We need a single-pole fuse switch disconnector for D02 links, 63 A at 230/400 V, for panel builders who feed small installations and meter boards. They want to switch the load with one lever and change the link without tools, with no way of touching anything live. We'd make 100,000 a year, and I'd like a factory cost of about €6 without the link.

It clips on a 35 mm hat rail (EN 60715, lips 1 mm thick) between neighbours on a 27 mm pitch. To suit DIN 43880 covers, the nose has to be 45 mm high, centred on the rail, with the shoulders 44 mm in front of the rail's face. Keep the whole thing under 100 mm tall, and when it's on it must fit behind a door 80 mm from the rail. The link is 15.3 mm across and 36 mm long. Terminals have to take copper from 1.5 to 35 mm² (that's 7.9 mm across) or a comb busbar pin 5 x 1.5 mm, with screws tightened to 3 Nm.

The link must only come out when the switch is off, and the switch mustn't close with the link half in. It should refuse a link put in backwards, and you should be able to see the link's indicator while it's on. The lever should need less than 50 N, and survive 50 N at either end of its swing. Apart from the link it may lose 3 W at full current. It needs IP20, a 6 kV impulse rating, AC-22 switching to IEC 60947-3, and 50 kA fault current with the link doing the clearing.

## Design

**What 27 mm leaves me**

The pitch fixes nearly everything. I make the case 26.8 mm wide. With side walls of 2.7 mm before grooves, that leaves 21.4 mm inside, so a 15.3 mm link and a switch can't sit side by side. They have to share the height.

At 63 A, copper of 18 mm² runs at 3.5 A/mm², and I take that as the rule for the straps. The 3 W limit means 3 / 63² = 0.76 milliohm for the whole pole. About 100 mm of copper at 18 mm² is 0.0178 × 100 / 18 ≈ 0.10 milliohm, so the joints use up most of the budget. Each one needs silver and a force that lasts. For 6 kV I want at least 5.5 mm of open gap.

**Which way the link lies**

Upright, the link with a 2 mm contact at each end takes 40 mm of the 45 mm nose and leaves 5 mm for a lever. Front to back, it takes about 16 mm of the nose's height, and its 36 mm length goes into the depth, where there is room. So the link lies front to back at the top of the nose, with the lever's pivot 20 mm below its axis and the switch behind the pivot.

A screw cap could hold the link, but taking it off leaves a hole of more than 15 mm, and a 12 mm finger would reach the live foot contact. I use a drawer that stays captive. It travels 52.5 mm, which brings the link's toe 2.2 mm clear of the nose. The drawer's back wall then stands 3.5 mm in front of the nose, too close for a 12 mm finger to get behind it. A slot 11 mm wide in that wall takes the 10 mm toe but not the 14 mm head cap, so a reversed link won't go in.

**Holding the link without springs that carry current**

A copper strip that is both spring and conductor loses force when warm. I keep the two jobs apart. At the foot, a stiff copper piece rocks on the line strap, and a stainless spring pushes it. The spring is compressed by 2.4 mm at about 23 N/mm, which gives 55 N. It presses 8.5 mm along a 17.5 mm span, so the link gets 55 × 8.5 / 17.5 = 27 N and the strap 28 N.

At the head, a copper plate moulded into the drawer carries a blade, 13 x 1.5 mm, that runs under the link into a jaw. The jaw is two copper leaves of 15 x 0.6 mm, 18 mm² together, squeezed by a stainless clip. Its drag goes into the drawer and takes nothing from the link's contact force. I estimate 45 N to move the drawer if the jaw runs dry, so it gets contact grease.

**The switch**

A single break would need a flexible lead and a travel of at least 5.5 mm plus wipe. A bridge with two breaks needs no lead, and it splits the arc. The lever turns a 6 mm crank through 90°, and two wire links of 15 mm push a slider 6.9 mm. Of that, 1.8 mm is wipe, which leaves 5.1 mm per gap and 10.2 mm in all.

The contact spring is compressed by 3 mm at 15.4 N/mm: 46 N, or 23 N on each tip pair. In the on position the crank stands 13° past dead centre, so the springs themselves hold the lever against the nose. They ask at most about 240 Nmm of the lever, or 8 N at a finger 30 mm from the pivot, before friction.

A latched snap mechanism would make the speed independent of the hand. At €6 I have left it out of this layout, and the arc chute too. A web in the slider keeps the two arcs apart, and gas leaves through a vent at the bottom rear, away from the user.

**Locking drawer and lever together**

The raised lever covers the drawer and its catch. Two hooks under the drawer lie inside the rim of the lever's drum, with 0.3 mm to spare. Once the rim has turned over them, the drawer can't come out. If the drawer is slightly out, the rim's end strikes the hooks, by my estimate 14° from off. Further out, the lever hits the drawer itself by 25°. The tips don't touch until 38°.

The indicator is seen through a 9.7 mm hole in the lever, a clear window and a 5 mm hole in the head contact.

**Terminals**

An M6 screw bears on the front of the strap and draws a steel cage forward, which squeezes the wire against the strap's back. At 3 Nm the force is about 3 / (0.2 × 0.006) = 2.5 kN, and none of it goes through plastic. The cage opens to 8.3 mm and closes to 0.2 mm. It is folded from 1.5 mm strip with its ends lapped, so two plies make 3 mm of thread. A separate machined nut would cost more. Shear in the thread is about 2500 / (π × 4.8 × 3) = 55 MPa. Bending is worse. Each side of the cage pulls 1250 N on one ply of 10 x 1.5 mm, 2.55 mm from the screw. Even if the screw holds the ply straight, that makes 1250 × 2.55 / 2 / 3.75 = 425 MPa, and DC01 yields below 280.

**Processes at 100,000 a year**

This volume pays for moulds and progressive dies. The shells and lever are PA6-GF30 V0, and so are the drawer and its front. The shells' tools open across the width, so most inner ribs and seats are drafted from the seam, and thick places are cored by the outer grooves. The slider is PBT-GF30 V0, which takes up little moisture and keeps its fit in the guides. The window is PC and the rail latch acetal.

The straps, bridge and foot contact all come from 2 mm copper strip, tumbled and silvered. The cages and jaw clip are folded on a multi-slide; screws and tips are cold-headed. Springs and drive links are wire. I buy the tubular rivets and the fuse link.

**Putting it together**

1. Weld the jaw leaves to the middle strap and silver it, stake the tips, push on the jaw clip and grease the jaw.
2. Slip the cages over the straps and run the screws in.
3. Lay the window in the drawer and weld the front on. Put bridge and contact spring into the slider.
4. Lay everything into the left shell with the lever off, when the slider's opening spring is nearly slack, and the drawer empty. Add the rail latch and its spring.
5. Close with the right shell and set four rivets. Plastic spigots sleeve the rivets across the seam.
6. Load a link through the open drawer and test.

**Check against the brief**

- Pitch 27 mm: met, 26.8. Height under 100 mm: met, 90.
- Nose 45 mm, shoulders 44 mm: met. Rail: the 1.3 mm slot takes the 1 mm lip, but the recess of 35.3 mm leaves no play on the widest rail EN 60715 allows, also 35.3 mm, so it must be widened a little.
- Door at 80 mm when on: met, 71. Off, the lever stands out to 94 mm, so the door won't shut on a switched-off unit.
- Link 15.3 x 36 mm, changed without tools, reversed link refused, indicator visible: met.
- Wire 1.5 to 35 mm² and comb pin: met, with a mouth of 9.4 x 8.3 mm. The largest wire has only 0.4 mm to spare from front to back.
- Screws at 3 Nm: thread shear 55 MPa, but by the sum above the cage's nut yields in bending. It needs thicker or stronger strip, and then the cage is to be tested.
- Lever under 50 N: the springs need 8 N with the plain toggle; friction is to be tested. Strength at 50 N at both stops: to be tested.
- Interlock both ways: met by layout for the toggle; the striking angles are to be tested, and the snap mechanism must keep the tips apart until the rim is over the hooks.
- Loss of 3 W: I estimate 2.8 W; to be tested. Fine silver tips would give 2.5 W. Silver-nickel is harder and conducts less well, so I put each tip pair at 0.105 milliohm instead of 0.07, which adds 2 × 0.035 × 63² / 1000 ≈ 0.3 W. The bridge narrows to 16.8 mm² at its notches.
- IP20: missed at the wire mouths, to be tested elsewhere. The mouths rely on the conductors filling them. An unused one, or one with a thin wire or a pin, leaves live metal in a finger's reach, so every mouth must leave the factory with a push-in plastic plug that breaks out only as far as the wire or pin needs; that adds two small mouldings to the cost. It has to be worked out how the plug holds in an end wall 2.3 mm thick, resists a finger yet breaks out by hand, and clears the largest wire with its 0.4 mm to spare.
- 6 kV: to be tested. The gaps total 10.2 mm. Behind the live fuse spring, a tongue laps the seam by 5 mm in front of a 1.7 mm wall.
- AC-22: missed with the plain toggle, and the item I trust least. A slow hand draws a slow arc, and there is no chute. The tips are silver-nickel, because fine silver welds more readily. An arc that lingers can burn whoever holds the lever, so the snap mechanism must come in after all, with a lever that still can't reach off while tips are welded; its room, its cost and the new lever force have to be worked out. The model below still has the toggle, the unplugged mouths, the weak cage and the tight rail recess, and it can't be released until all four are changed.
- 50 kA with the link: to be tested.
- €6: not costed. Riveting, folded cages and common strip serve it, the snap mechanism and the plugs work against it, and a riveted case can't be repaired.

design.py (build123d, millimetres) builds the pieces and their assembly, and ends with product, the parts list, where each made piece names the folder of its shop programs. Its other words: bodies: what moves as one, the first standing still; joins: how the copies of a body hold; joints: a tree, each at 0 in the pose drawn; after: joints that move first; stops: copies that meet at the end of a range; loops: pins that close a linkage; couples: gears, screws, belts and cables; followers: pushed along until they touch; springs: their two ends; order: each copy with the way it comes from, and how far; show: about six seconds of the product at work; stands: false if it is held, hung or bolted down; mounted: what a wall, door or bench holds; set: formed after fitting; bends: pressed aside as the other moves; limbs: a latch, tab or flap that bends as part of its piece; yearly: how many are made in a year; spec: the ratings, loads, sizes and flows of such a product; tools: tool points with their payload. Part 1 of 2:

FILE: design.py
"""D02 fuse switch disconnector, 1-pole, 63 A. The rail's face is y = 0, the seam of the shells x = 0."""
from functools import cache
from math import asin, atan2, cos, degrees, radians, sin, sqrt, tan

from build123d import *


DRAFT, PLAY, SEAT = 0.6, 0.2, 0.15

# Case to DIN 43880
HALF, HEIGHT, WALL, INSIDE = 13.4, 90, 1.7, 10.7
MID = HEIGHT / 2
SHOULDER, NOSE, LIP, BACK = -44, -63.3, -64, 5.5
NOSE_LOW, NOSE_TOP = MID - 22.5, MID + 22.5
CHEEK_R, EDGE_R, SCOOP_Z = 9.2, 0.3, 65.2
SCOOP_FOOT, SCOOP_BACK, ROOF_LAP, ROOT_R = -59, -55, 2.9, 0.5

# Foot for the EN 60715 TH35 rail
RAIL_LOW, RAIL_TOP, RAIL_SLOT, HOOK = MID - 17.65, MID + 17.65, 1.3, 1.8

# Side faces
GROOVE_W, GROOVE_PITCH, GROOVE_SHALLOW = 2.2, 5.6, 0.5
GROOVES = [-36 + i * GROOVE_PITCH for i in range(5)]
NOSE_GROOVES = [GROOVES[0] - i * GROOVE_PITCH for i in (2, 3, 4)]
GROOVE_DEPTHS = [6.1, 6.1, 4.2, 4.2, 4.2]  # the deep ones leave a mouldable wall to the cage's guide
ROSETTE, ROSETTE_R, ROSETTE_DEEP, PANEL_R = (-27, MID), 8, 1.2, 20.3
RIVET_FRONT, RIVET_REAR, RIVET_RISE = -40.7, -4.7, 28.8
RIVETS = [(y, MID + s * RIVET_RISE) for y in (RIVET_FRONT, RIVET_REAR) for s in (1, -1)]
RIVET_WELL, RIVET_HOLE, SPIGOT_D, SPIGOT_L = 4.8, 2.85, 4.4, 4  # holes and spigots
RIVET_D, RIVET_WALL, RIVET_L, RIVET_HEAD, RIVET_ROLL, GRIP = 2.5, 0.3, 20, 3.8, 3.5, 18.5  # DIN 7340
GROOVE_LOW, GROOVE_WEB, GROOVE_TOP, REAR_GROOVE, REAR_GROOVE_W, RECESS = 13, 74, 79, -8.6, 1.8, 1.7
NOSE_GROOVE_LOW, NOSE_GROOVE_TOP, NOSE_GROOVE_DEEP = 26, 61, 4.5
COUPLING, COUPLING_D, CHEEK_NOTCH, SEAL_R, SEAL_D = (-58.5, 56), 7.4, -65.3, 6.2, 1.6
OVAL_L, OVAL_W, OVAL_FRONT, OVAL_REAR, OVAL_DEEP = 8.6, 2.5, -41.6, -3.1, 6.4

# Shoulders and ends
RAMP_Z, RAMP_DEEP, BOSS_D, CLIP_DEEP = 85.6, 1.3, 15.2, 0.8
CLIP_HEAD, CLIP_NECK = (5.6, 8.5, NOSE_TOP, 73.8), (8, HALF + 1, 68.8, 72.2)
VENT_Z, VENT_HALF, PROBE_Y, PROBE_HALF, REAR_OPENING, END_WALL, EAR_TIP = (68.1, 70.1), 2.9, -40.7, 1.8, (-14.2, -5), 3, 4

# Inner ribs, from and to
RIB, BARRIER_Y, BARRIER_Z, GUIDE_Y, FOOT_POST, LINK_POST = 1.3, -41, (38.9, 40), (-48, -9), 63.3, (-49.2, 30.4)
JAW_RIB, VENT_IN, VENT_OUT, GUARD_ROOF = (-39.3, -36), (-13, -9), -7.5, 0.8

# Terminals
TERMINALS = [MID + 37.5, MID - 37.5]
WELL_D, MOUTH_HALF, MOUTH_L, FUNNEL = 6.8, 4.7, 8.3, 0.4  # the mouth takes 35 mm2 to IEC 60228, 7.9 across
SCREW_D, SCREW_PITCH, SCREW_L, NECK_D, NECK_L, HEAD_D, HEAD_H, HEAD_R = 6, 1, 11.6, 4.7, 1, 7.8, 3, 0.6
CROSS_L, CROSS_W, CROSS_DEEP, SLOT_W, SLOT_DEEP = 5, 1.3, 2.2, 1, 1.2

STRAP_T, STRAP_W, STRAP_BEND, TONGUE_W, WING_W = 2, 10, 2, 9, 15
STRAP_Y = -26.2
STRAP_BACK = STRAP_Y + STRAP_T
TONGUE_END, TONGUE_ROOT = 2.5, 14
SWITCH_Z, TIP_SPAN, TIP_EDGE, WIPE = 28, 7.5, 3.1, 1.8
WING_FROM, MIDDLE_WING = 5.8, 4.6
TIP_D, TIP_H, TIP_SHANK, TIP_HOLE, TAIL_D, TAIL_H = 5, 1, 2, 2.1, 3, 0.6
BRIDGE_Y = STRAP_Y - 2 * TIP_H
NOTCH_W, NOTCH_DEEP, PEG_D, PEG_H = 2, 0.8, 4.4, 0.8

# Folded cage, from the inside of its nut
CAGE_T, CAGE_BEND, CAGE_W, CAGE_H, PLY_GAP = 1.5, 0.75, 9.6, 10, 0.05
CAGE_Y, CAGE_L, CAGE_NUT, CAGE_TRAVEL = STRAP_Y - PLAY, PLAY + STRAP_T + MOUTH_L, 2 * CAGE_T + PLY_GAP, MOUTH_L - PLAY
GUARD_W, GUARD_L, GUARD_RELIEF = 7.6, 7.3, CAGE_T + CAGE_BEND

# Blade and jaw, wiped with contact grease
BLADE_Z, BLADE_T, BLADE_W, BLADE_L, JAW_ROOT = 43, 1.5, 13, 8.5, STRAP_Y - 5.5
LEAF_T, LEAF_W, LEAF_BEND, LEAF_LAP, LEAF_FLAT, LEAF_ARM, LEAF_LIP, LEAF_IN, LEAF_OUT = 0.6, 15, 1.2, 3.5, 4, 13, 2.5, 1.6, 18
JAW_SPRING_T, JAW_SPRING_W, JAW_SPRING_BEND, JAW_SPRING_Y, JAW_SPRING_GAP, JAW_SPRING_LIP = 0.5, 5, 2, -42.6, 1.8, 2.5

# Lever, about its pivot
PIVOT_Y, PIVOT_Z, SWING = -60.5, 34, 90
LEVER_HALF, LEVER_FRONT, LEVER_R, LEVER_SKIN, DRUM_R, SIGHT_D = 12.9, -10.5, 2.5, 1.2, 8.8, 9.7
LEVER_BACK, LEVER_TOP, LEVER_HEEL, DRUM_HALF = NOSE - PIVOT_Y, NOSE_TOP - PIVOT_Z - PLAY, PIVOT_Y - LIP, INSIDE - PLAY
LEVER_HOLES = [((LEVER_FRONT + LEVER_R, LEVER_TOP - LEVER_R), 2.8), ((-8.2, 9.6), 2.2)]
PIVOT_R, PIVOT_L, DRUM_WALL, DRUM_FLAT, SPOKE, RIM_END, RIM_FREE, RIM_TAIL = 2.5, 1.8, 1.5, 7.5, 32, 2.7, 13, -4.4

# Toggle: on, the crank stands past dead centre
CRANK_R, CRANK_ON, LINK_L, LINK_D, LINK_BEND, LINK_LEG = 6, -30, 15, 2, 2, 5
LINK_X = LINK_LEG + 0.1
CRANK_HALF = LINK_X - LINK_BEND - PLAY
CRANK = (CRANK_R * cos(radians(CRANK_ON)), CRANK_R * sin(radians(CRANK_ON)))
CRANK_Y, CRANK_Z = PIVOT_Y + CRANK[0], PIVOT_Z + CRANK[1]
PIN_Y = CRANK_Y + sqrt(LINK_L**2 - (CRANK_Z - SWITCH_Z) ** 2)
LINK_TILT = degrees(atan2(SWITCH_Z - CRANK_Z, PIN_Y - CRANK_Y))
CRANK_OFF = radians(CRANK_ON + SWING)
LINK_OFF = asin((SWITCH_Z - PIVOT_Z - CRANK_R * sin(CRANK_OFF)) / LINK_L)
STROKE = PIN_Y - PIVOT_Y - CRANK_R * cos(CRANK_OFF) - LINK_L * cos(LINK_OFF)
OVERRUN = PIVOT_Y + sqrt((CRANK_R + LINK_L) ** 2 - (PIVOT_Z - SWITCH_Z) ** 2) - PIN_Y
SLIDER_T, SLIDER_HALF, SLIDER_END, SLIDER_WING = 5, 7, -11.7, 2

# D02 fuse link to IEC 60269-3
FUSE_Z, FUSE_FOOT, FUSE_L, FUSE_D = 54, -13, 36, 15.3
FUSE_HEAD = FUSE_FOOT - FUSE_L
CAP_D, CAP_L, COLLAR_D, COLLAR_L, TOE_D, TOE_L, INDICATOR_D = 14, 5, 15.9, 2, 10, 4, 3.5

# Foot contact, from the line on which it rocks on the line strap; without a fuse it lies on the strap's slanted leg
PAD_H, ROCK_ARM, ROCK_SPRING, ROCK_FREE, ROCK_OVER, ROCK_EAR, ROCK_TOE, ROCK_ROOM = 0.5, 17.5, 8.5, 6, 3.6, 3, 4.5, 0.7
ROCK_Y, ROCK_Z = FUSE_FOOT + PAD_H, FUSE_Z + ROCK_ARM
JOG_Z, LEG_END, FUSE_SPRING_Z = ROCK_Z + 3.2, 62.2, ROCK_Z - ROCK_SPRING
SEAT_Y, SEAT_Z, SEAT_LAP = -2.9, (55, 69), 5

# Drawer, heights from the fuse's axis
DRAWER_FRONT, DRAWER_TRAVEL, OVERPUSH, LUG_L = -61.8, 52.5, 0.5, 3
DRAWER_END = SEAT_Y - OVERPUSH
DRAWER_STOP = DRAWER_END - LUG_L - DRAWER_TRAVEL
SIDE_HALF, SIDE_IN, SIDE_LOW, SIDE_TOP = 9.5, 8.3, -6, 5.8
BOX_HALF, BOX_LOW, BOX_TOP, FOOT_SLOT = 7.7, -7.8, 9, 11
BOX_END, BULKHEAD, FOOT_WALL, LEAD_IN = FUSE_HEAD - 0.3, FUSE_HEAD - BLADE_T - 1.2, FUSE_FOOT - TOE_L + 1, 0.7
NIB_Y, NIB_Z, NIB_D, NIB_L = -25, 3, 1.9, 4
PINCH_Y, PINCH_R, PINCH_LOW = -38, 9, -2.5
CATCH_T, CATCH_HALF, CATCH_ROOT, CATCH_TIP, BARB, BARB_L, CATCH_GAP, CATCH_PRESS = 0.9, 5.3, -50.7, -65.5, 0.8, 6, 1.2, 5.4
CHAMBER_W, PLATE_W, PLATE_H, PLATE_HOLE, KEY_H, KEY_L = 12.6, 17.2, 10, 5, 6.4, 2
FRONT_T, KNOB_D, KNOB_L, BEAD_D, BEAD_L, WINDOW_D, FLANGE_D, FLANGE_T = 1.4, 12, 6, 13.4, 1.4, 7.6, 9.6, 1

# Interlock hooks under the drawer, heights from the lever's pivot
HOOK_IN, HOOK_OUT, HOOK_LOW, HOOK_R, HOOK_ROOT = LINK_X + LINK_D / 2 + 0.5, INSIDE - 2 * PLAY, PIVOT_R + 0.3, DRUM_R - DRUM_WALL - 0.3, 1.5
KEEL_IN, KEEL_LOW = 5, 6.7

# Rail latch
LATCH_T, LATCH_HALF, LATCH_TRAVEL, LATCH_HEEL, LATCH_NOSE, LATCH_SEAT = 2.2, 10.8, 2.7, 7, 24, 10
LATCH_REACH, LATCH_WEDGE, EYE_X, EYE_W = 2.4, 0.65, 6, 6

# Springs: wire, outside diameter, active coils, free length, fitted length
CONTACT_SPRING = (1, 7, 3, 10, 7)
OPENING_SPRING = (0.8, 7, 7, 19.5, -WALL - SLIDER_END)
FUSE_SPRING = (1.2, 8, 2.5, 10, SEAT_Y - ROCK_Y - STRAP_T)
LATCH_SPRING = (0.5, 3.6, 8, 12.5, 10)
CONTACT_SEAT = BRIDGE_Y - STRAP_T - CONTACT_SPRING[4]
LATCH_SPRING_Y = RAIL_SLOT - PLAY / 2

# Middle lines of the bent strips
STRAP_MID, LEG_MID = STRAP_T / 2, ROCK_Y - STRAP_Y - STRAP_T / 2
LINE_PATH = [(STRAP_MID, HEIGHT - TONGUE_END), (STRAP_MID, JOG_Z), *[(LEG_MID + (z - ROCK_Z) * tan(radians(ROCK_FREE)), z) for z in (JOG_Z, LEG_END)]]
MIDDLE_PATH = [(STRAP_MID, TIP_SPAN - TIP_EDGE), (STRAP_MID, BLADE_Z - SWITCH_Z), (JAW_ROOT - STRAP_Y, BLADE_Z - SWITCH_Z)]
BLADE_PATH = [(-BLADE_T / 2, PLATE_H / 2), (-BLADE_T / 2, BLADE_Z - FUSE_Z), (BLADE_L, BLADE_Z - FUSE_Z)]
LEAF_KNEE, LEAF_CREST = LEAF_LAP - LEAF_FLAT, LEAF_T / 2 - LEAF_ARM * tan(radians(LEAF_IN))
LEAF_PATH = [(LEAF_LAP, LEAF_T / 2), (LEAF_KNEE, LEAF_T / 2), (LEAF_KNEE - LEAF_ARM, LEAF_CREST),
             (LEAF_KNEE - LEAF_ARM - LEAF_LIP, LEAF_CREST + LEAF_LIP * tan(radians(LEAF_OUT)))]
JAW_SPRING_ARM = [(JAW_SPRING_LIP, 2.1), (0, (JAW_SPRING_GAP + JAW_SPRING_T) / 2), (-9.3, 3.05)]
JAW_SPRING_PATH = [*JAW_SPRING_ARM, *[(u, -v) for u, v in reversed(JAW_SPRING_ARM)]]
CAGE_SIDE, CAGE_FLOOR = (CAGE_W + CAGE_T) / 2, CAGE_L + CAGE_T / 2
CAGE_PATH = [(CAGE_BEND - CAGE_W / 2, -CAGE_T / 2), (CAGE_SIDE, -CAGE_T / 2), (CAGE_SIDE, CAGE_FLOOR), (-CAGE_SIDE, CAGE_FLOOR),
             (-CAGE_SIDE, CAGE_T / 2 - CAGE_NUT), (CAGE_SIDE, CAGE_T / 2 - CAGE_NUT)]
GUARD_PATH = [(CAGE_FLOOR, 0), (CAGE_FLOOR, (CAGE_H - CAGE_T) / 2), (CAGE_L + GUARD_L, (CAGE_H - CAGE_T) / 2)]
CORNER_R = 0.6

CUT = Mode.SUBTRACT


def span(u0, u1, v0, v1, mode=Mode.ADD):
    """A rectangle by its four sides."""
    with Locations(((u0 + u1) / 2, (v0 + v1) / 2)):
        Rectangle(abs(u1 - u0), abs(v1 - v0), mode=mode)


def band(width, v0, v1, at=0, mode=Mode.ADD):
    """An upright rectangle by its width and ends."""
    span(at - width / 2, at + width / 2, v0, v1, mode)


def discs(places, d, mode=Mode.ADD):
    with Locations(*places):
        Circle(d / 2, mode=mode)


def rod(d, y0, y1, z=0, mode=Mode.ADD):
    """A cylinder from front to back."""
    with Locations((0, (y0 + y1) / 2, z)):
        Cylinder(d / 2, y1 - y0, rotation=(90, 0, 0), mode=mode)


def prism(y0, y1, z0, z1, x1, x0=0, mode=Mode.ADD):
    """A drafted block across the width, narrowing from x0 to x1."""
    with BuildSketch(Plane.YZ.offset(x0)) as base:
        span(y0, y1, z0, z1)
    extrude(base.sketch, x1 - x0, taper=DRAFT, mode=mode)


def sink(depth):
    """Cuts the last sketch into its face, with draft."""
    extrude(amount=-depth, taper=DRAFT, mode=CUT)


def strip_section(middle, thickness, bend):
    """Sheet bent along the corners of its middle line."""
    with BuildSketch() as section:
        with BuildLine():
            FilletPolyline(*middle, radius=bend + thickness / 2)
        trace(line_width=thickness)
    return section.sketch


def bent_strip(middle, thickness, bend, width, plane=Plane.YZ):
    extrude(plane * strip_section(middle, thickness, bend), width / 2, both=True)


def round_corners(piece, thickness):
    """Rounds the corners of a stamped outline."""
    fillet([e for e in piece.edges().filter_by(GeomType.LINE) if abs(e.length - thickness) < 1e-4], CORNER_R)


@cache
def shell_room():
    """The hollow of a shell: fuse chamber, switch chamber and the opening for the drum."""
    front, stop, end = SHOULDER + WALL, DRAWER_STOP - 0.1, TONGUE_ROOT + PLAY
    roof, ledge, drum, floor = FUSE_Z + SIDE_TOP + PLAY, FUSE_Z + SIDE_LOW - PLAY - RIB, PIVOT_Z + DRUM_R + 0.3, NOSE_LOW + 1.6
    with BuildPart() as room:
        with BuildSketch(Plane.YZ):
            Polygon((-WALL, end), (-WALL, HEIGHT - end), (front, HEIGHT - end), (front, roof), (stop, roof), (stop, ledge),
                    (NOSE + WALL, ledge), (NOSE + WALL, drum), (LIP - CHEEK_R, drum), (LIP - CHEEK_R, floor), (front, floor), (front, end), align=None)
            discs(RIVETS, 7.6, CUT)
        extrude(amount=INSIDE, taper=DRAFT)
    return room.part


def end_opening(y0, y1, z):
    """Half an opening in the case's end, with a funnel at its rim."""
    with BuildPart() as opening:
        for height, flare in ((z, 0), (HEIGHT - FUNNEL, 0), (HEIGHT + 0.1, FUNNEL + 0.1)):
            half, lean = MOUTH_HALF + flare, (MOUTH_HALF + flare) * tan(radians(DRAFT))
            with BuildSketch(Plane.XY.offset(height)) as rim:
                Polygon((0, y0 - flare), (half, y0 - flare + lean), (half, y1 + flare - lean), (0, y1 + flare), align=None)
                fillet(rim.vertices().group_by(Axis.X)[-1], 1 + flare)
        loft(ruled=True)
    return opening.part


@cache
def shell_seats():
    """Seats, guides and openings that are sunk from the seam."""
    slot, rear = (STRAP_Y - SEAT, STRAP_BACK + SEAT), RAIL_SLOT + LATCH_T + PLAY
    low, top, floor = TERMINALS[0] - CAGE_H / 2 - PLAY, TERMINALS[0] + CAGE_H / 2 + PLAY, CAGE_Y + CAGE_L + CAGE_T + 0.1
    with BuildPart() as seats:
        for (y0, y1), z in (((STRAP_BACK, STRAP_BACK + MOUTH_L), top - 1), (REAR_OPENING, top + GUARD_ROOF)):  # wire mouth and vent
            add(end_opening(y0, y1, z))
        prism(VENT_OUT, REAR_OPENING[1] - 0.1, top - 2, HEIGHT, MOUTH_HALF - 1)
        prism(PROBE_Y, STRAP_BACK + 1, HEIGHT - END_WALL - 2, HEIGHT + 1, PROBE_HALF)  # probe slot
        prism(floor + RIB, REAR_GROOVE, low + 0.3, top - 2 * CAGE_T, HALF - GROOVE_DEPTHS[-1] - 1)  # vent chamber behind the terminal
        prism(GROOVES[-1] + 2, -WALL, low + PLAY, HEIGHT - END_WALL, INSIDE)
        prism(floor, VENT_OUT, top - 2 * CAGE_T, top, 0, INSIDE, CUT)  # sheath of the cage's guard
        prism(floor - 1, CAGE_Y + CAGE_L + GUARD_L + PLAY, top - CAGE_T - 3 * PLAY, top, GUARD_W / 2 + 2 * PLAY)
        prism(*VENT_IN, low - 2, low + 1, MOUTH_HALF)  # heat and arc gas leave here, away from the operator
        prism(STRAP_Y - SCREW_L - 0.3, floor, low, top, CAGE_W / 2 + CAGE_T + SEAT)  # cage guide
        rod(HEAD_D + 0.3, STRAP_Y - SCREW_L - HEAD_H - 0.1, STRAP_Y, TERMINALS[0])
        rod(WELL_D, SHOULDER - 1, STRAP_Y, TERMINALS[0])
        prism(*slot, HEIGHT - TONGUE_ROOT - 1, TERMINALS[0], TONGUE_W / 2 + SEAT)
        mirror(about=Plane.XY.offset(MID))
        with BuildSketch(Plane.YZ), Locations((STRAP_Y, 0)):  # line strap
            add(strip_section(LINE_PATH, STRAP_T + PLAY, STRAP_BEND - PLAY / 2))
        extrude(amount=TONGUE_W / 2 + SEAT, taper=DRAFT)
        for seat in (
            (NOSE - 1, DRAWER_STOP + 1, FUSE_Z + SIDE_LOW - PLAY, FUSE_Z + SIDE_TOP + PLAY, SIDE_HALF + PLAY),  # drawer tunnel
            (NOSE - 1, BARRIER_Y, BLADE_Z - 2, FUSE_Z + BOX_TOP + PLAY, BOX_HALF + PLAY),
            (DRAWER_FRONT - 0.05, SCOOP_BACK, FUSE_Z + BOX_TOP, FUSE_Z + BOX_TOP + BARB + 0.3, BOX_HALF + PLAY),  # keeper of the drawer's catch
            (SCOOP_BACK - 0.5, BARRIER_Y, FUSE_Z + BOX_TOP, NOSE_TOP - WALL, BOX_HALF + PLAY),
            (SHOULDER - 0.5, BARRIER_Y, *VENT_Z, VENT_HALF),  # vent slot under screw 1
            (ROCK_Y - ROCK_ROOM, ROCK_Y + STRAP_T + ROCK_ROOM, ROCK_Z - ROCK_EAR / 2 - 0.3, ROCK_Z + ROCK_EAR / 2 + 0.3, INSIDE - 1),  # ear of the foot contact, free to follow the line strap
            (JAW_SPRING_Y - JAW_SPRING_W / 2 - PLAY, JAW_SPRING_Y + JAW_SPRING_W / 2 + PLAY, BLADE_Z - 2.9, BLADE_Z + 2.9, INSIDE - 1),  # bow of the jaw spring
            (*slot, SWITCH_Z + TIP_SPAN, BLADE_Z, STRAP_W / 2 + PLAY),  # middle strap
            (*slot, SWITCH_Z + WING_FROM - PLAY, SWITCH_Z + WING_FROM + MIDDLE_WING + PLAY, WING_W / 2 + SEAT),
            (*slot, TONGUE_ROOT - PLAY, SWITCH_Z - WING_FROM + PLAY, WING_W / 2 + SEAT),  # load strap
            (RAIL_SLOT - 0.3, rear, -1, RAIL_LOW + 1, LATCH_HALF + PLAY),  # rail latch
            (RAIL_SLOT - LATCH_WEDGE - 0.3, rear, LATCH_NOSE - LATCH_TRAVEL - 0.3, RAIL_LOW + 1, LATCH_HALF + PLAY),
            (rear - 1, BACK + 1, -1, LATCH_HEEL + 0.1, LATCH_HALF + PLAY),
            (rear - 1, BACK + 1, LATCH_NOSE - LATCH_TRAVEL - 0.1, RAIL_LOW + 1, LATCH_HALF + PLAY),
            (LATCH_SPRING_Y - LATCH_SPRING[1] / 2 - 0.1, 2, LATCH_SEAT, LATCH_SEAT + LATCH_SPRING[4] + 0.5, LATCH_SPRING[1] / 2 + 0.1),
            (REAR_OPENING[1] + 1.5, 2, -1, LATCH_HEEL - 0.5, EYE_X + EYE_W / 2 + 0.5),  # way for a screwdriver to the latch, beside the cable
            (0, BACK + 1, RAIL_TOP + 2.5, HEIGHT + 1, LATCH_HALF + PLAY),  # channel between the rear ears
        ):
            prism(*seat)
        rod(OPENING_SPRING[1] + 0.4, -5, -WALL, SWITCH_Z)
        rod(CONTACT_SPRING[1] + 0.8, SHOULDER, BARRIER_Y + 1, SWITCH_Z)
        rod(FUSE_SPRING[1] + 0.4, SEAT_Y - 2, SEAT_Y + 0.1, FUSE_SPRING_Z)
        with BuildSketch(Plane.YZ):  # finger scoop behind the lever's top
            Polygon((NOSE - 1, SCOOP_Z), (SCOOP_FOOT, SCOOP_Z), (SCOOP_BACK, NOSE_TOP + 1), (NOSE - 1, NOSE_TOP + 1), align=None)
        extrude(amount=INSIDE, taper=DRAFT)
        with BuildSketch(Plane.YZ.offset(INSIDE)):
            discs([(PIVOT_Y, PIVOT_Z)], 2 * (PIVOT_R + SEAT))
        extrude(amount=PIVOT_L)
    return seats.part


@cache
def shoulder_recesses():
    """The ramped notch beside each screw and the T-shaped clip recess beside the nose."""
    with BuildPart() as recesses:
        with BuildSketch(Plane.XZ.offset(-SHOULDER)):
            Polygon((0, RAMP_Z), (9.4, RAMP_Z), (11.5, HEIGHT + 1), (0, HEIGHT + 1), align=None)
        extrude(amount=-RAMP_DEEP)
        with Locations((0, SHOULDER + RAMP_DEEP / 2, TERMINALS[0])):  # the arch over the screw has a sloping rim
            Cone(BOSS_D / 2 + 0.3, BOSS_D / 2 - 0.6, RAMP_DEEP, rotation=(90, 0, 0), mode=CUT)
        with BuildSketch(Plane.YZ):
            Polygon((SHOULDER, RAMP_Z), (SHOULDER + 2, RAMP_Z), (SHOULDER + 2, RAMP_Z + 3), align=None)
        extrude(amount=HALF, mode=CUT)
        with BuildSketch(Plane.XZ.offset(-SHOULDER)):
            span(*CLIP_HEAD)
            span(*CLIP_NECK)
        extrude(amount=CLIP_DEEP, both=True)
        mirror(about=Plane.XY.offset(MID))
    return recesses.part


@cache
def shell():
    """What both shells share, as the right one."""
    side = Plane.YZ.offset(HALF)
    with BuildPart() as case:
        with BuildSketch(Plane.YZ) as outline:
            Polygon((SHOULDER, 0), (BACK, 0), (BACK, RAIL_LOW - 0.8), (3, RAIL_LOW), (0, RAIL_LOW), (0, RAIL_TOP), (RAIL_SLOT - 0.1, RAIL_TOP),
                    (RAIL_SLOT + 0.3, RAIL_TOP - HOOK), (BACK, RAIL_TOP - HOOK), (BACK, NOSE_TOP), (EAR_TIP, HEIGHT), (SHOULDER, HEIGHT), (SHOULDER, NOSE_TOP),
                    (NOSE, NOSE_TOP), (NOSE, PIVOT_Z), (LIP, PIVOT_Z), (LIP, NOSE_LOW), (SHOULDER, NOSE_LOW), align=None)
            fillet([v for v in outline.vertices() if v.Y in (0, HEIGHT) or v.X == BACK and v.Y < RAIL_TOP or v.X <= NOSE and v.Y != PIVOT_Z], 0.6)
            discs([(PIVOT_Y, PIVOT_Z)], 2 * CHEEK_R)
        extrude(amount=HALF, taper=DRAFT)
        fillet(case.edges().sort_by_distance((HALF / 2, SHOULDER, NOSE_TOP))[0], ROOT_R)
        fillet(case.edges().group_by(Axis.X)[-1], EDGE_R)
        add(shell_room(), mode=CUT)
        for rib in (  # y from, y to, z from, z to, top
            (DRAWER_STOP - 1, -1, FUSE_Z + SIDE_LOW - 0.3 - RIB, FUSE_Z + SIDE_LOW - 0.1, BOX_HALF + PLAY),  # drawer rails
            (SHOULDER + 1, -1, FUSE_Z + SIDE_TOP + 0.1, FUSE_Z + SIDE_TOP + 0.3 + RIB, BOX_HALF + PLAY),
            *[(*GUIDE_Y, SWITCH_Z + s * (SLIDER_WING / 2 + SEAT), SWITCH_Z + s * (SLIDER_T / 2 + 0.3), SLIDER_HALF + 1) for s in (1, -1)],  # slider guides
            (PIVOT_Y + 6.5, PIVOT_Y + 6.5 + RIB, NOSE_LOW + 1, SWITCH_Z - 0.8, 0),  # baffle between the arc and the gap under the drum
            (BARRIER_Y - RIB, -1, *BARRIER_Z, 0),  # barrier between switch and fuse
            (BARRIER_Y - RIB, BARRIER_Y, SWITCH_Z + SLIDER_T / 2 + PLAY, BARRIER_Z[1], 0),  # front wall of the arc chambers
            (SHOULDER + 1, BARRIER_Y, RIVETS[1][1] + 3, SWITCH_Z - SLIDER_T / 2 - PLAY, 0),
            (JAW_SPRING_Y - JAW_SPRING_W / 2 - RIB, JAW_SPRING_Y + JAW_SPRING_W / 2 + RIB, BARRIER_Z[0], FUSE_Z + SIDE_LOW - 1, BOX_HALF + PLAY),  # post of the jaw spring
            (*JAW_RIB, BLADE_Z - RIB / 2, BLADE_Z + RIB / 2, STRAP_W / 2),  # centres the jaw, between its leaves
            (STRAP_Y - RIB, STRAP_BACK + RIB, SWITCH_Z + SLIDER_T / 2 + PLAY, BARRIER_Z[0] + 0.7, STRAP_W / 2 + PLAY),  # posts of the fixed contacts
            (STRAP_Y - RIB, STRAP_BACK + RIB, TONGUE_ROOT - 0.5, SWITCH_Z - SLIDER_T / 2 - PLAY, STRAP_W / 2 + PLAY),
            (ROCK_Y - STRAP_T - 2.5, ROCK_Y - STRAP_T, FOOT_POST, JOG_Z - 0.5, 0),  # post and shelf of the line strap
            (STRAP_BACK + 3, ROCK_Y - STRAP_T - 1, JOG_Z - 3, JOG_Z - 0.5, 0),
            (ROCK_Y - STRAP_T - 1, ROCK_Y + STRAP_T + 2.5, ROCK_Z - ROCK_EAR, HEIGHT - TONGUE_ROOT, STRAP_W / 2 + PLAY),  # post of the foot contact
            (SEAT_Y, -1, *SEAT_Z, 0),  # seat and cup of the fuse spring
            (SEAT_Y - 1.6, -1, FUSE_Z + SIDE_TOP + 0.3, RIVETS[2][1], 0),
            (-3.5, -1, SWITCH_Z - 5, SWITCH_Z + 5, 0),  # cup of the opening spring
        ):
            prism(*rib, x0=INSIDE)
        with BuildSketch(Plane.YZ.offset(INSIDE)):  # post that keeps a link in its holes
            discs([LINK_POST], 3.2)
        extrude(amount=LINK_X + LINK_D / 2 + 0.3 - INSIDE, taper=DRAFT)
        add(shell_seats(), mode=CUT)
        add(shoulder_recesses(), mode=CUT)

        # Cooling grooves, which end at the round panel
        with BuildSketch(side):
            for y in GROOVES:
                band(GROOVE_W, -1, HEIGHT + 1, y)
            discs([ROSETTE], 2 * PANEL_R, CUT)
            discs(RIVETS[:2], 9, CUT)
        sink(GROOVE_SHALLOW)
        with BuildSketch(side):
            for y in GROOVES[1:]:
                band(GROOVE_W, MID, GROOVE_WEB, y)
            discs([ROSETTE], 2 * PANEL_R, CUT)
        sink(RECESS)
        for y, depth in zip(GROOVES, GROOVE_DEPTHS):
            with BuildSketch(side):
                band(GROOVE_W, GROOVE_TOP, HEIGHT + 1, y)
                band(GROOVE_W, -1, GROOVE_LOW, y)
            sink(depth)
        with BuildSketch(side):  # the rear groove swings round the rivets
            band(REAR_GROOVE_W, -1, HEIGHT + 1, REAR_GROOVE)
            discs(RIVETS[2:], 12)
            discs(RIVETS[2:], 8.8, CUT)
            span(REAR_GROOVE + REAR_GROOVE_W / 2, BACK, 0, HEIGHT, CUT)
        extrude(amount=-GROOVE_SHALLOW, mode=CUT)
        with BuildSketch(side):
            for y in NOSE_GROOVES[:2]:
                band(GROOVE_W, NOSE_GROOVE_TOP, NOSE_TOP + 1, y)
        sink(NOSE_GROOVE_DEEP)
        with BuildSketch(side):  # lower nose grooves, coupling recess and the notch in the cheek
            for y in NOSE_GROOVES:
                band(GROOVE_W, NOSE_LOW - 1, NOSE_GROOVE_LOW, y)
            discs([COUPLING], COUPLING_D)
            span(LIP - CHEEK_R, CHEEK_NOTCH, PIVOT_Z - 1.5, PIVOT_Z + 1.5)
        sink(RECESS)
        with BuildSketch(side):
            discs([(PIVOT_Y - SEAL_R, PIVOT_Z)], SEAL_D)
        extrude(amount=INSIDE - HALF, mode=CUT)

        # Oval pockets
        for places, depth in (([(OVAL_FRONT, z) for z in TERMINALS], OVAL_DEEP), ([(OVAL_REAR, MID)], RECESS)):
            with BuildSketch(side), Locations(*places):
                SlotOverall(OVAL_L, OVAL_W, rotation=90)
            sink(depth)

        # Round panel with the vent rosette
        with BuildSketch(side):
            discs([ROSETTE], 2 * PANEL_R)
            span(REAR_GROOVE, 0, 0, HEIGHT, CUT)
        sink(0.15)
        for d, depth in ((2 * ROSETTE_R + 2, 0.45), (2 * ROSETTE_R, ROSETTE_DEEP - 0.4)):
            with BuildSketch(side):
                discs([ROSETTE], d)
            extrude(amount=-depth, mode=CUT)
        with BuildSketch(side):
            discs([ROSETTE], 2 * ROSETTE_R)
            discs([ROSETTE], 3.2, CUT)
        extrude(amount=-ROSETTE_DEEP, mode=CUT)
        with BuildSketch(side), Locations(ROSETTE), PolarLocations(0, 5):
            Polygon((1.8, -0.3), (7.6, -1.3), (7.6, 1.3), (1.8, 0.3), align=None)
        extrude(amount=INSIDE - HALF, mode=CUT)

        # Rivet wells
        with BuildSketch(side):
            discs(RIVETS[3:], 7.2)
        sink(0.3)
        with BuildSketch(side):
            discs(RIVETS, RIVET_WELL)
        sink(HALF - GRIP / 2)
    return case.part


def spigot_seats():
    """Room in the right shell for the left one's spigots and tongue."""
    with BuildPart() as seats:
        with BuildSketch(Plane.YZ):
            discs(RIVETS, SPIGOT_D + PLAY)
        extrude(amount=SPIGOT_L + PLAY, taper=DRAFT)
        with BuildSketch(Plane.YZ):  # lead-in
            discs(RIVETS, SPIGOT_D + PLAY + 2 * FUNNEL)
        extrude(amount=2 * FUNNEL, taper=45)
        prism(SEAT_Y, -WALL + 0.05, SEAT_Z[0] - 1, SEAT_Z[1] + PLAY, SEAT_LAP + PLAY)
    return seats.part


def roof_lap():
    """On the nose's roof the seam lies left of the middle."""
    with BuildPart() as lap:
        with BuildSketch(Plane.YZ):
            span(NOSE - 1, BARRIER_Y, FUSE_Z, sum(VENT_Z) / 2)
        extrude(amount=-ROOF_LAP)
    return lap.part


def make_right_shell():
    with BuildPart() as case:
        add(shell())
        extrude(case.faces().filter_by(Axis.X).group_by(Axis.X)[0].sort_by_distance((0, SCOOP_BACK, NOSE_TOP))[0], ROOF_LAP)
        add(spigot_seats(), mode=CUT)
        prism(JAW_SPRING_Y - RIB, JAW_SPRING_Y + RIB, BARRIER_Z[0] + PLAY, BLADE_Z - JAW_SPRING_GAP, JAW_SPRING_LIP + 0.3, INSIDE)  # keeps the jaw spring in its pocket
        with BuildSketch(Plane.YZ.offset(GRIP / 2)):
            discs(RIVETS, RIVET_HOLE)
        sink(GRIP / 2)
    return case.part


def make_left_shell():
    with BuildPart() as case:
        mirror(shell(), Plane.YZ)
        add(roof_lap(), mode=CUT)
        with BuildSketch(Plane.YZ):  # spigots sleeve the rivets across the seam
            discs(RIVETS, SPIGOT_D)
        extrude(amount=SPIGOT_L, taper=DRAFT)
        prism(SEAT_Y + 0.1, -WALL, *SEAT_Z, SEAT_LAP)  # a tongue covers the seam between the live fuse spring and the rail
        with BuildSketch(Plane.YZ.offset(-GRIP / 2)):
            discs(RIVETS, RIVET_HOLE)
        sink(-GRIP / 2 - SPIGOT_L)
    return case.part


@cache
def lever_sections():
    """The plate, the wings that lie over the cheeks, and the drum."""
    heel, belly, brow = (LEVER_FRONT + 0.5, LEVER_HEEL), (LEVER_FRONT, 14), (LEVER_FRONT, LEVER_TOP - LEVER_R)
    crest, nape = (LEVER_FRONT + LEVER_R, LEVER_TOP), (LEVER_BACK, LEVER_TOP - 1.5)
    with BuildSketch() as plate:
        with BuildLine():
            Polyline(heel, (LEVER_BACK, LEVER_HEEL), nape)
            TangentArc(crest, nape, tangent=(1, 0))
            TangentArc(crest, brow, tangent=(-1, 0))
            Line(brow, belly)
            TangentArc(belly, heel, tangent=(0, -1))
        make_face()
    with BuildSketch() as wing:
        add(plate.sketch)
        Circle(CHEEK_R + PLAY, mode=CUT)
    with BuildSketch() as drum:
        Circle(DRUM_R)
        span(LEVER_BACK, 0, 0, DRUM_R)
        span(DRUM_FLAT, DRUM_R, -DRUM_R, DRUM_R, CUT)  # the blade passes over this flat
    return plate.sketch, wing.sketch, drum.sketch


def lever_side_cores():
    """What is hollowed out from the left; the right side is its mirror."""
    wing = lever_sections()[1]
    with BuildPart() as cores:
        with BuildSketch(Plane.YZ.offset(-LEVER_HALF)):  # side pocket
            offset(wing, -0.9)
            for place, d in LEVER_HOLES:
                discs([place], d + 2, CUT)
        extrude(amount=4, taper=DRAFT)
        with BuildSketch(Plane.YZ.offset(-DRUM_HALF)):  # hollow drum, open where the links swing
            Circle(DRUM_R - DRUM_WALL)
            Polygon((0, 0), (RIM_TAIL, -10), (10, -10), (10, 0), align=None)
            Circle(PIVOT_R, mode=CUT)
        extrude(amount=DRUM_HALF - CRANK_HALF, taper=DRAFT)
        with BuildSketch(Plane.YZ.offset(-DRUM_HALF)), PolarLocations(RIM_END, 1, RIM_FREE):  # interlock: the rim's end strikes hooks that aren't home
            Rectangle(DRUM_R, 2 * DRUM_R, align=(Align.MIN, Align.CENTER))
        extrude(amount=DRUM_HALF - CRANK_HALF, taper=DRAFT)
        for rise, turn in ((PIVOT_R - DRUM_WALL / 2 - 0.1, 0), (0, SPOKE)):  # two spokes, clear of the hooks
            with BuildSketch(Plane.YZ.offset(-CRANK_HALF)), Locations((0, rise)):
                Rectangle(DRUM_R, DRUM_WALL, rotation=turn, align=(Align.MAX, Align.CENTER))
            extrude(amount=CRANK_HALF - DRUM_HALF, taper=DRAFT, mode=CUT)
        with BuildSketch(Plane.YZ.offset(-LEVER_HALF)):  # holes for the pins that tie neighbouring poles
            for place, d in LEVER_HOLES:
                discs([place], d)
            Circle(1.4)  # hollow pivot
        extrude(amount=LEVER_HALF, taper=DRAFT)
        with BuildSketch(Plane.YZ.offset(-CRANK_HALF)):  # thin web above the crank's boss
            Circle(DRUM_R - DRUM_WALL - PLAY)
            span(-DRUM_R, DRUM_R, -DRUM_R, PIVOT_R + PLAY, CUT)
        extrude(amount=CRANK_HALF - DRUM_WALL)
        with BuildSketch(Plane.YZ):  # the crank's hole; a seal wire passes cheeks and web when on or off
            discs([CRANK], LINK_D + PLAY)
            discs([(-SEAL_R, 0), (0, SEAL_R)], SEAL_D)
        extrude(amount=-CRANK_HALF)
    return cores.part


def lever_pocket():
    """Room for the drawer's knob and catch."""
    sight = FUSE_Z - PIVOT_Z
    with BuildPart() as pocket:
        for y, width, low, top in ((LEVER_BACK, 15, 10.4, 30.6), (LEVER_FRONT + LEVER_SKIN, 14, sight - 7, sight + 7)):
            with BuildSketch(Plane.XZ.offset(-y)):
                band(width, low, top)
        loft()
    return pocket.part


def make_lever():
    plate, wing, drum = lever_sections()
    cores = lever_side_cores()
    with BuildPart() as lever:
        for sections, half in (([plate, drum], DRUM_HALF), (wing, LEVER_HALF)):
            with BuildSketch(Plane.YZ):
                add(sections)
            extrude(amount=half, both=True)
        with BuildSketch(Plane.YZ):
            Circle(PIVOT_R)
        extrude(amount=DRUM_HALF + PIVOT_L, both=True)
        chamfer([e for e in lever.edges().filter_by(GeomType.CIRCLE) if abs(abs(e.center().X) - DRUM_HALF - PIVOT_L) < 0.01], EDGE_R)
        add([cores, cores.mirror(Plane.YZ), lever_pocket()], mode=CUT)
        with Locations(Plane.XZ.offset(-LEVER_FRONT)), Locations((0, FUSE_Z - PIVOT_Z)):
            CounterSinkHole(SIGHT_D / 2, SIGHT_D / 2 + 1, LEVER_SKIN + 1, 120)
    return lever.part


def make_link():
    with BuildPart() as link:
        with BuildLine() as wire:
            FilletPolyline((-LINK_LEG, 0), (0, 0), (0, LINK_L), (-LINK_LEG, LINK_L), radius=LINK_BEND)
        with BuildSketch(Plane.YZ.offset(-LINK_LEG)):
            Circle(LINK_D / 2)
        sweep(path=wire.line)
    return link.part


def make_slider():
    front, window, lift = PIN_Y + LINK_D / 2 + 0.3, STRAP_W + 2 * PLAY, BRIDGE_Y + WIPE
    with BuildPart() as slider:
        with BuildSketch():
            band(2 * SLIDER_HALF, front, SLIDER_END)
            band(2 * CRANK_HALF, PIN_Y - 2.8, front)
        extrude(amount=SLIDER_T / 2, both=True)
        with BuildSketch():
            band(2 * (INSIDE - PLAY), front, SLIDER_END)
        extrude(amount=SLIDER_WING / 2, both=True)
        with BuildSketch() as windows:
            band(window, CONTACT_SEAT, lift)
            band(window, lift + 2, SLIDER_END - 2)
            fillet([v for v in windows.vertices() if abs(v.Y - lift) > 1], 0.8)
        extrude(amount=SLIDER_T, both=True, mode=CUT)
        with BuildSketch():  # a web parts the two arcs; the step down to it lengthens the creepage
            band(window, lift + 1, SLIDER_END - 1)
        extrude(amount=RIB / 2, both=True)
        with BuildSketch():  # keys in the bridge's notches
            for s in (1, -1):
                span(s * (window / 2 - NOTCH_DEEP), s * window / 2, BRIDGE_Y - STRAP_T - 0.5, lift)
        extrude(amount=NOTCH_W / 2 - 0.15, both=True)
        rod(PEG_D, CONTACT_SEAT, CONTACT_SEAT + 1.2)
        rod(PEG_D, SLIDER_END, SLIDER_END + 2)
        with BuildSketch(Plane.YZ):
            discs([(PIN_Y, 0)], LINK_D + PLAY)
        extrude(amount=CRANK_HALF, both=True, mode=CUT)
    return slider.part


def make_bridge():
    """Flat; the spring's side is up."""
    with BuildPart() as bridge:
        with BuildSketch():
            RectangleRounded(STRAP_W, 2 * (TIP_SPAN + TIP_EDGE), CORNER_R)
            with GridLocations(STRAP_W, 0, 2, 1):
                Rectangle(2 * NOTCH_DEEP, NOTCH_W, mode=CUT)
            discs([(0, TIP_SPAN), (0, -TIP_SPAN)], TIP_HOLE, CUT)
        extrude(amount=STRAP_T)
        for z, mode in ((STRAP_T, Mode.ADD), (0, CUT)):  # half-sheared peg for the spring
            with Locations((0, 0, z + PEG_H / 2)):
                Cylinder(PEG_D / 2, PEG_H, mode=mode)
    return bridge.part


def make_contact_tip(shank=TIP_HOLE, tail_d=TAIL_D, tail_h=TAIL_H):
    """As staked: the shank has swollen to fill its hole."""
    with BuildPart() as tip:
        for d, z, height in ((TIP_D, 0, TIP_H), (shank, 0, -STRAP_T), (tail_d, -STRAP_T, -tail_h)):
            with BuildSketch(Plane.XY.offset(z)):
                Circle(d / 2)
            extrude(amount=height)
        fillet(tip.edges().sort_by(Axis.Z)[-1], TIP_H / 2)
    return tip.part


def make_line_strap():
    """From terminal 1 to the foot contact."""
    with BuildPart() as strap:
        bent_strip(LINE_PATH, STRAP_T, STRAP_BEND, TONGUE_W)
        round_corners(strap, STRAP_T)
    return strap.part


def make_foot_contact():
    """A bridge that the fuse spring presses on the line strap and on the fuse's foot."""
    with BuildPart() as contact:
        with BuildSketch(Plane.XZ):
            Rectangle(WING_W, ROCK_EAR)
            band(STRAP_W, -ROCK_ARM - ROCK_TOE, 0)
        extrude(amount=-STRAP_T)
        round_corners(contact, STRAP_T)
        rod(PEG_D, -PAD_H, 0, -ROCK_ARM)  # half-sheared pad for the fuse
        rod(PEG_D, STRAP_T - PAD_H, STRAP_T, -ROCK_ARM, CUT)
        rod(PEG_D, STRAP_T, STRAP_T + PEG_H, -ROCK_SPRING)  # half-sheared peg for the spring
        rod(PEG_D, 0, PEG_H, -ROCK_SPRING, CUT)
    return contact.part


def make_middle_strap():
    """From the jaw to the upper fixed contact; heights from the slider's axis."""
    with BuildPart() as strap:
        bent_strip(MIDDLE_PATH, STRAP_T, STRAP_BEND, STRAP_W)
        with BuildSketch(Plane.XZ):
            band(WING_W, WING_FROM, WING_FROM + MIDDLE_WING)
        extrude(amount=-STRAP_T)
        rod(TIP_HOLE, 0, STRAP_T, TIP_SPAN, CUT)
        round_corners(strap, STRAP_T)
    return strap.part


def make_load_strap():
    """From the lower fixed contact to terminal 2."""
    with BuildPart() as strap:
        with BuildSketch(Plane.XZ):
            band(TONGUE_W, TONGUE_END, TONGUE_ROOT)
            band(WING_W, TONGUE_ROOT, SWITCH_Z - WING_FROM)
            band(STRAP_W, TONGUE_ROOT, SWITCH_Z - TIP_SPAN + TIP_EDGE)
            discs([(0, SWITCH_Z - TIP_SPAN)], TIP_HOLE, CUT)
        extrude(amount=-STRAP_T)
        round_corners(strap, STRAP_T)
    return strap.part


def make_jaw_leaf():
    """As formed: the blade spreads it."""
    with BuildPart() as leaf:
        bent_strip(LEAF_PATH, LEAF_T, LEAF_BEND, LEAF_W)
        round_corners(leaf, LEAF_T)
    return leaf.part


def make_jaw_spring():
    """As formed: a clip that squeezes the leaves and carries no current."""
    with BuildPart() as clip:
        bent_strip(JAW_SPRING_PATH, JAW_SPRING_T, JAW_SPRING_BEND, JAW_SPRING_W)
        round_corners(clip, JAW_SPRING_T)
    return clip.part


def make_head_contact():
    """A plate on the fuse's head, and the blade under the fuse."""
    with BuildPart() as contact:
        bent_strip(BLADE_PATH, BLADE_T, BLADE_T, BLADE_W)
        with BuildSketch(Plane.XZ):
            Rectangle(PLATE_W, PLATE_H)
        extrude(amount=BLADE_T)
        rod(PLATE_HOLE, -BLADE_T, 0, mode=CUT)
        round_corners(contact, BLADE_T)
    return contact.part


def make_cage():
    """A folded frame whose lapped ends are the screw's nut; its guard shuts the wire mouth behind the rising floor."""
    with BuildPart() as cage:
        bent_strip(CAGE_PATH, CAGE_T, CAGE_BEND, CAGE_H, Plane.XY)
        with BuildSketch(Plane.YZ):
            span(CAGE_L - CAGE_T, CAGE_L + CAGE_T, CAGE_H / 2 - GUARD_RELIEF, CAGE_H)
        extrude(amount=CAGE_W, both=True, mode=CUT)
        bent_strip(GUARD_PATH, CAGE_T, CAGE_BEND, GUARD_W)
        rod(SCREW_D, -CAGE_NUT, 0, mode=CUT)
    return cage.part


def screw_cross():
    with BuildSketch() as cross:
        Rectangle(CROSS_L, CROSS_W)
        Rectangle(CROSS_W, CROSS_L)
        RegularPolygon(1.5 * CROSS_W, 4)
        with PolarLocations(0, 4, 45):  # the ticks of a PZ2 recess
            Polygon((0, -0.6), (0.4 * CROSS_L, 0), (0, 0.6), align=None)
    return cross.sketch


def make_terminal_screw():
    with BuildPart() as screw:
        for d, z, length in ((HEAD_D, 0, HEAD_H), (NECK_D, 0, -NECK_L), (SCREW_D, -NECK_L, NECK_L - SCREW_L)):
            with BuildSketch(Plane.XY.offset(z)):
                Circle(d / 2)
            extrude(amount=length)
        fillet(screw.edges().sort_by(Axis.Z)[-1], HEAD_R)
        with BuildSketch(Plane.XY.offset(HEAD_H)):  # straight-sided cross recess
            add(screw_cross())
        extrude(amount=-CROSS_DEEP, mode=CUT)
        with Locations((0, 0, HEAD_H)):
            Box(HEAD_D, SLOT_W, 2 * SLOT_DEEP, mode=CUT)
    return screw.part


def drawer_cradle():
    """The open bed of the fuse, wider at its collar; the slot behind it takes the toe, but neither the head cap nor a finger."""
    with BuildPart() as cradle:
        for d, y in ((FUSE_D, BOX_END), (COLLAR_D, NIB_Y + NIB_L / 2 + 1)):
            r = d / 2 + PLAY
            with BuildSketch(Plane.XZ.offset(-y)):
                Circle(r)
                Polygon((-r, 0), (r, 0), (r + 0.1, BOX_TOP), (-r - 0.1, BOX_TOP), align=None)
            extrude(amount=y - FOOT_WALL)
        with BuildSketch(Plane.XZ.offset(1 - FOOT_WALL)), Locations((0, -FOOT_SLOT / 2 - PLAY)):
            Polygon((-FOOT_SLOT / 2, 0), (FOOT_SLOT / 2, 0), (FOOT_SLOT / 2 + PLAY, 20), (-FOOT_SLOT / 2 - PLAY, 20), align=None)
        extrude(amount=FOOT_WALL - 1)
        with BuildSketch(Plane.YZ):  # lead-in
            Polygon((FOOT_WALL, SIDE_TOP), (FOOT_WALL + LEAD_IN, BOX_TOP), (FOOT_WALL, BOX_TOP), align=None)
        extrude(amount=BOX_HALF, both=True)
        with BuildSketch(Plane.YZ):  # finger and thumb pinch the fuse through the side walls
            discs([(PINCH_Y, PINCH_LOW + PINCH_R)], 2 * PINCH_R)
        extrude(amount=INSIDE, both=True)
    return cradle.part


def drawer_coring():
    """Thins the side walls behind the back wall."""
    with BuildPart() as coring:
        with BuildSketch(Plane.XY.offset(BOX_TOP)):
            band(2 * BOX_HALF, FOOT_WALL + WALL + PLAY, DRAWER_END - WALL)
        extrude(amount=SIDE_LOW + RIB - BOX_TOP, taper=DRAFT)
    return coring.part


def nib_window():
    """A gap in the bed, where the side walls give."""
    with BuildPart() as window:
        with BuildSketch(Plane.XY.offset(NIB_Z)), Locations((0, NIB_Y)):
            Rectangle(2 * SIDE_IN, NIB_L + 2)
        extrude(amount=BOX_LOW - NIB_Z - 1, taper=-DRAFT)
    return window.part


def drawer_chamber():
    """The room that keeps the live head contact away from the knob, round a sight tube whose end holds the window."""
    front = Plane.XZ.offset(-DRAWER_FRONT)
    with BuildPart() as chamber:
        with BuildSketch(front):
            Circle(FUSE_D / 2 + 2 * PLAY)
            band(CHAMBER_W, 0, BOX_TOP - CATCH_T)
            band(2 * KEEL_IN, PIVOT_Z + HOOK_LOW - FUSE_Z, 0)
        extrude(amount=DRAWER_FRONT - BULKHEAD, taper=DRAFT)
        with BuildSketch(front):  # gap under the catch
            band(CHAMBER_W, BOX_TOP - CATCH_T - CATCH_GAP, BOX_TOP - CATCH_T)
        extrude(amount=DRAWER_FRONT - CATCH_ROOT, taper=DRAFT)
        with BuildSketch(front):  # slots for the front's keys
            Rectangle(2 * SIDE_HALF + 1, KEY_H + PLAY)
        extrude(amount=-KEY_L - PLAY)
        with BuildSketch(Plane.XZ.offset(-BULKHEAD)):
            Circle(WINDOW_D / 2)
        extrude(amount=BULKHEAD - DRAWER_FRONT - FLANGE_T, taper=DRAFT, mode=CUT)
        with BuildSketch(front):
            Circle(PLATE_HOLE / 2 + PLAY)
        extrude(amount=DRAWER_FRONT - FUSE_HEAD + BLADE_T, taper=DRAFT)
        rod(PLATE_HOLE, BULKHEAD, FUSE_HEAD)
    return chamber.part


def drawer_hooks():
    """Heights from the lever's pivot. Home, the hooks lie inside the drum's rim, which turns over them and locks the drawer."""
    with BuildPart() as hooks:
        with BuildSketch(Plane.YZ.offset(HOOK_IN)):
            discs([(PIVOT_Y, 0)], 2 * HOOK_R)
            span(PIVOT_Y - DRUM_R, PIVOT_Y, HOOK_LOW, DRUM_R, Mode.INTERSECT)
            Polygon((PIVOT_Y, HOOK_LOW), (BULKHEAD - 3, HOOK_LOW), (BULKHEAD, HOOK_LOW + 2), (BULKHEAD, DRUM_R), (PIVOT_Y + HOOK_ROOT, DRUM_R),
                    (PIVOT_Y + HOOK_ROOT, HOOK_R), (PIVOT_Y, HOOK_R), align=None)
        extrude(amount=HOOK_OUT - HOOK_IN)
        with BuildSketch(Plane.XY.offset(DRUM_R)):
            span(HOOK_IN, HOOK_OUT, PIVOT_Y - DRUM_R, BULKHEAD)
        extrude(amount=-DRUM_R, taper=DRAFT, mode=Mode.INTERSECT)
        mirror(about=Plane.YZ)
    return hooks.part

def make_drawer():
    parting, start = Plane.XY.offset(NIB_Z), DRAWER_FRONT - 1
    with BuildPart() as drawer:
        for half, y0, y1, z in (
            (SIDE_HALF, start, DRAWER_END, SIDE_TOP), (SIDE_HALF, start, DRAWER_END, SIDE_LOW),  # side walls
            (BOX_HALF, start, DRAWER_END, BOX_LOW),  # floor
            (BOX_HALF, start, BOX_END, BOX_TOP), (BOX_HALF, FOOT_WALL, FOOT_WALL + WALL, BOX_TOP),  # front box and back wall
        ):
            with BuildSketch(parting):
                band(2 * half, y0, y1)
            extrude(amount=z - NIB_Z, taper=DRAFT)
        chamfer(drawer.edges().filter_by(Axis.X).sort_by_distance((0, BOX_END, BOX_TOP))[0], LEAD_IN)
        with BuildSketch(Plane.XY.offset(BOX_LOW)):  # keels that carry the hooks
            band(2 * (BOX_HALF - PLAY), PIVOT_Y + HOOK_ROOT, BULKHEAD)
        extrude(amount=PIVOT_Z + KEEL_LOW - FUSE_Z - BOX_LOW, taper=DRAFT)
        split(bisect_by=Plane.XZ.offset(-DRAWER_FRONT), keep=Keep.BOTTOM)
        add(Pos(Z=PIVOT_Z - FUSE_Z) * drawer_hooks())
        for hollow in (drawer_chamber(), drawer_cradle(), drawer_coring(), nib_window(), Pos(Y=FUSE_HEAD) * make_head_contact()):
            add(hollow, mode=CUT)
        with BuildSketch():  # the floor is open over the blade
            band(BLADE_W + 2 * PLAY, BOX_END, FUSE_HEAD + BLADE_L + 1)
            band(FOOT_SLOT, BOX_END, FOOT_WALL)
        extrude(amount=BOX_LOW, mode=CUT)
        with BuildSketch(Plane.XY.offset(BOX_TOP)):  # slits free the catch
            band(CHAMBER_W + 0.1, DRAWER_FRONT, CATCH_ROOT)
            band(2 * CATCH_HALF, DRAWER_FRONT, CATCH_ROOT, mode=CUT)
        extrude(amount=-CATCH_T - 0.4, mode=CUT)
        with BuildSketch(Plane.YZ):  # thumb tab and barb
            span(CATCH_TIP, DRAWER_FRONT, BOX_TOP - CATCH_T, BOX_TOP)
            with Locations((DRAWER_FRONT, BOX_TOP)):
                Polygon((0, 0), (BARB_L, 0), (0.7, BARB), (0, BARB), align=None)
        extrude(amount=CATCH_HALF, both=True)
        with BuildSketch(parting):  # stop lugs
            for s in (1, -1):
                span(s * (SIDE_HALF - 0.5), s * (INSIDE - PLAY), DRAWER_END - LUG_L, DRAWER_END - PLAY)
        extrude(amount=2, both=True)
        with BuildSketch(Plane.XZ.offset(-NIB_Y)):  # nibs that keep the fuse in its bed
            discs([(SIDE_IN, NIB_Z), (-SIDE_IN, NIB_Z)], NIB_D)
        extrude(amount=NIB_L / 2, both=True)
    return drawer.part


def make_drawer_front():
    with BuildPart() as front:
        with BuildSketch(Plane.XZ):
            band(2 * SIDE_HALF - PLAY, SIDE_LOW + PLAY, SIDE_TOP - PLAY)
            band(2 * BOX_HALF - PLAY, BLADE_Z - FUSE_Z + PLAY, BOX_TOP - CATCH_T - CATCH_GAP)  # its top stops the pressed catch
        extrude(amount=FRONT_T)
        with BuildSketch(Plane.XZ), GridLocations(2 * SIDE_HALF - 2, 0, 2, 1):  # keys locate the weld
            Rectangle(1.4, KEY_H)
        extrude(amount=-KEY_L)
        with BuildSketch(Plane.XZ.offset(FRONT_T)):  # hollow knob, with a bead to pull on
            Circle(KNOB_D / 2)
        extrude(amount=KNOB_L)
        rod(BEAD_D, -FRONT_T - KNOB_L, BEAD_L - FRONT_T - KNOB_L)
        with BuildSketch(Plane.XZ.offset(FRONT_T + KNOB_L)):
            Circle(KNOB_D / 2 - 1)
        extrude(amount=-KNOB_L, taper=5, mode=CUT)
        rod(WINDOW_D + PLAY, -FRONT_T, 0, mode=CUT)
    return front.part


def make_window():
    with BuildPart() as window:
        rod(FLANGE_D, 0, FLANGE_T)
        rod(WINDOW_D, -FRONT_T, 0)
        with BuildSketch(Plane.XZ.offset(FRONT_T)), PolarLocations(WINDOW_D / 2, 4, 45):
            Rectangle(2.4, 1)
        extrude(amount=-0.5, mode=CUT)
        rod(4.5, -FRONT_T - 0.8, 0)
        fillet(window.edges().sort_by(Axis.Y)[0], 0.5)
        rod(4, 0, FLANGE_T, mode=CUT)
    return window.part
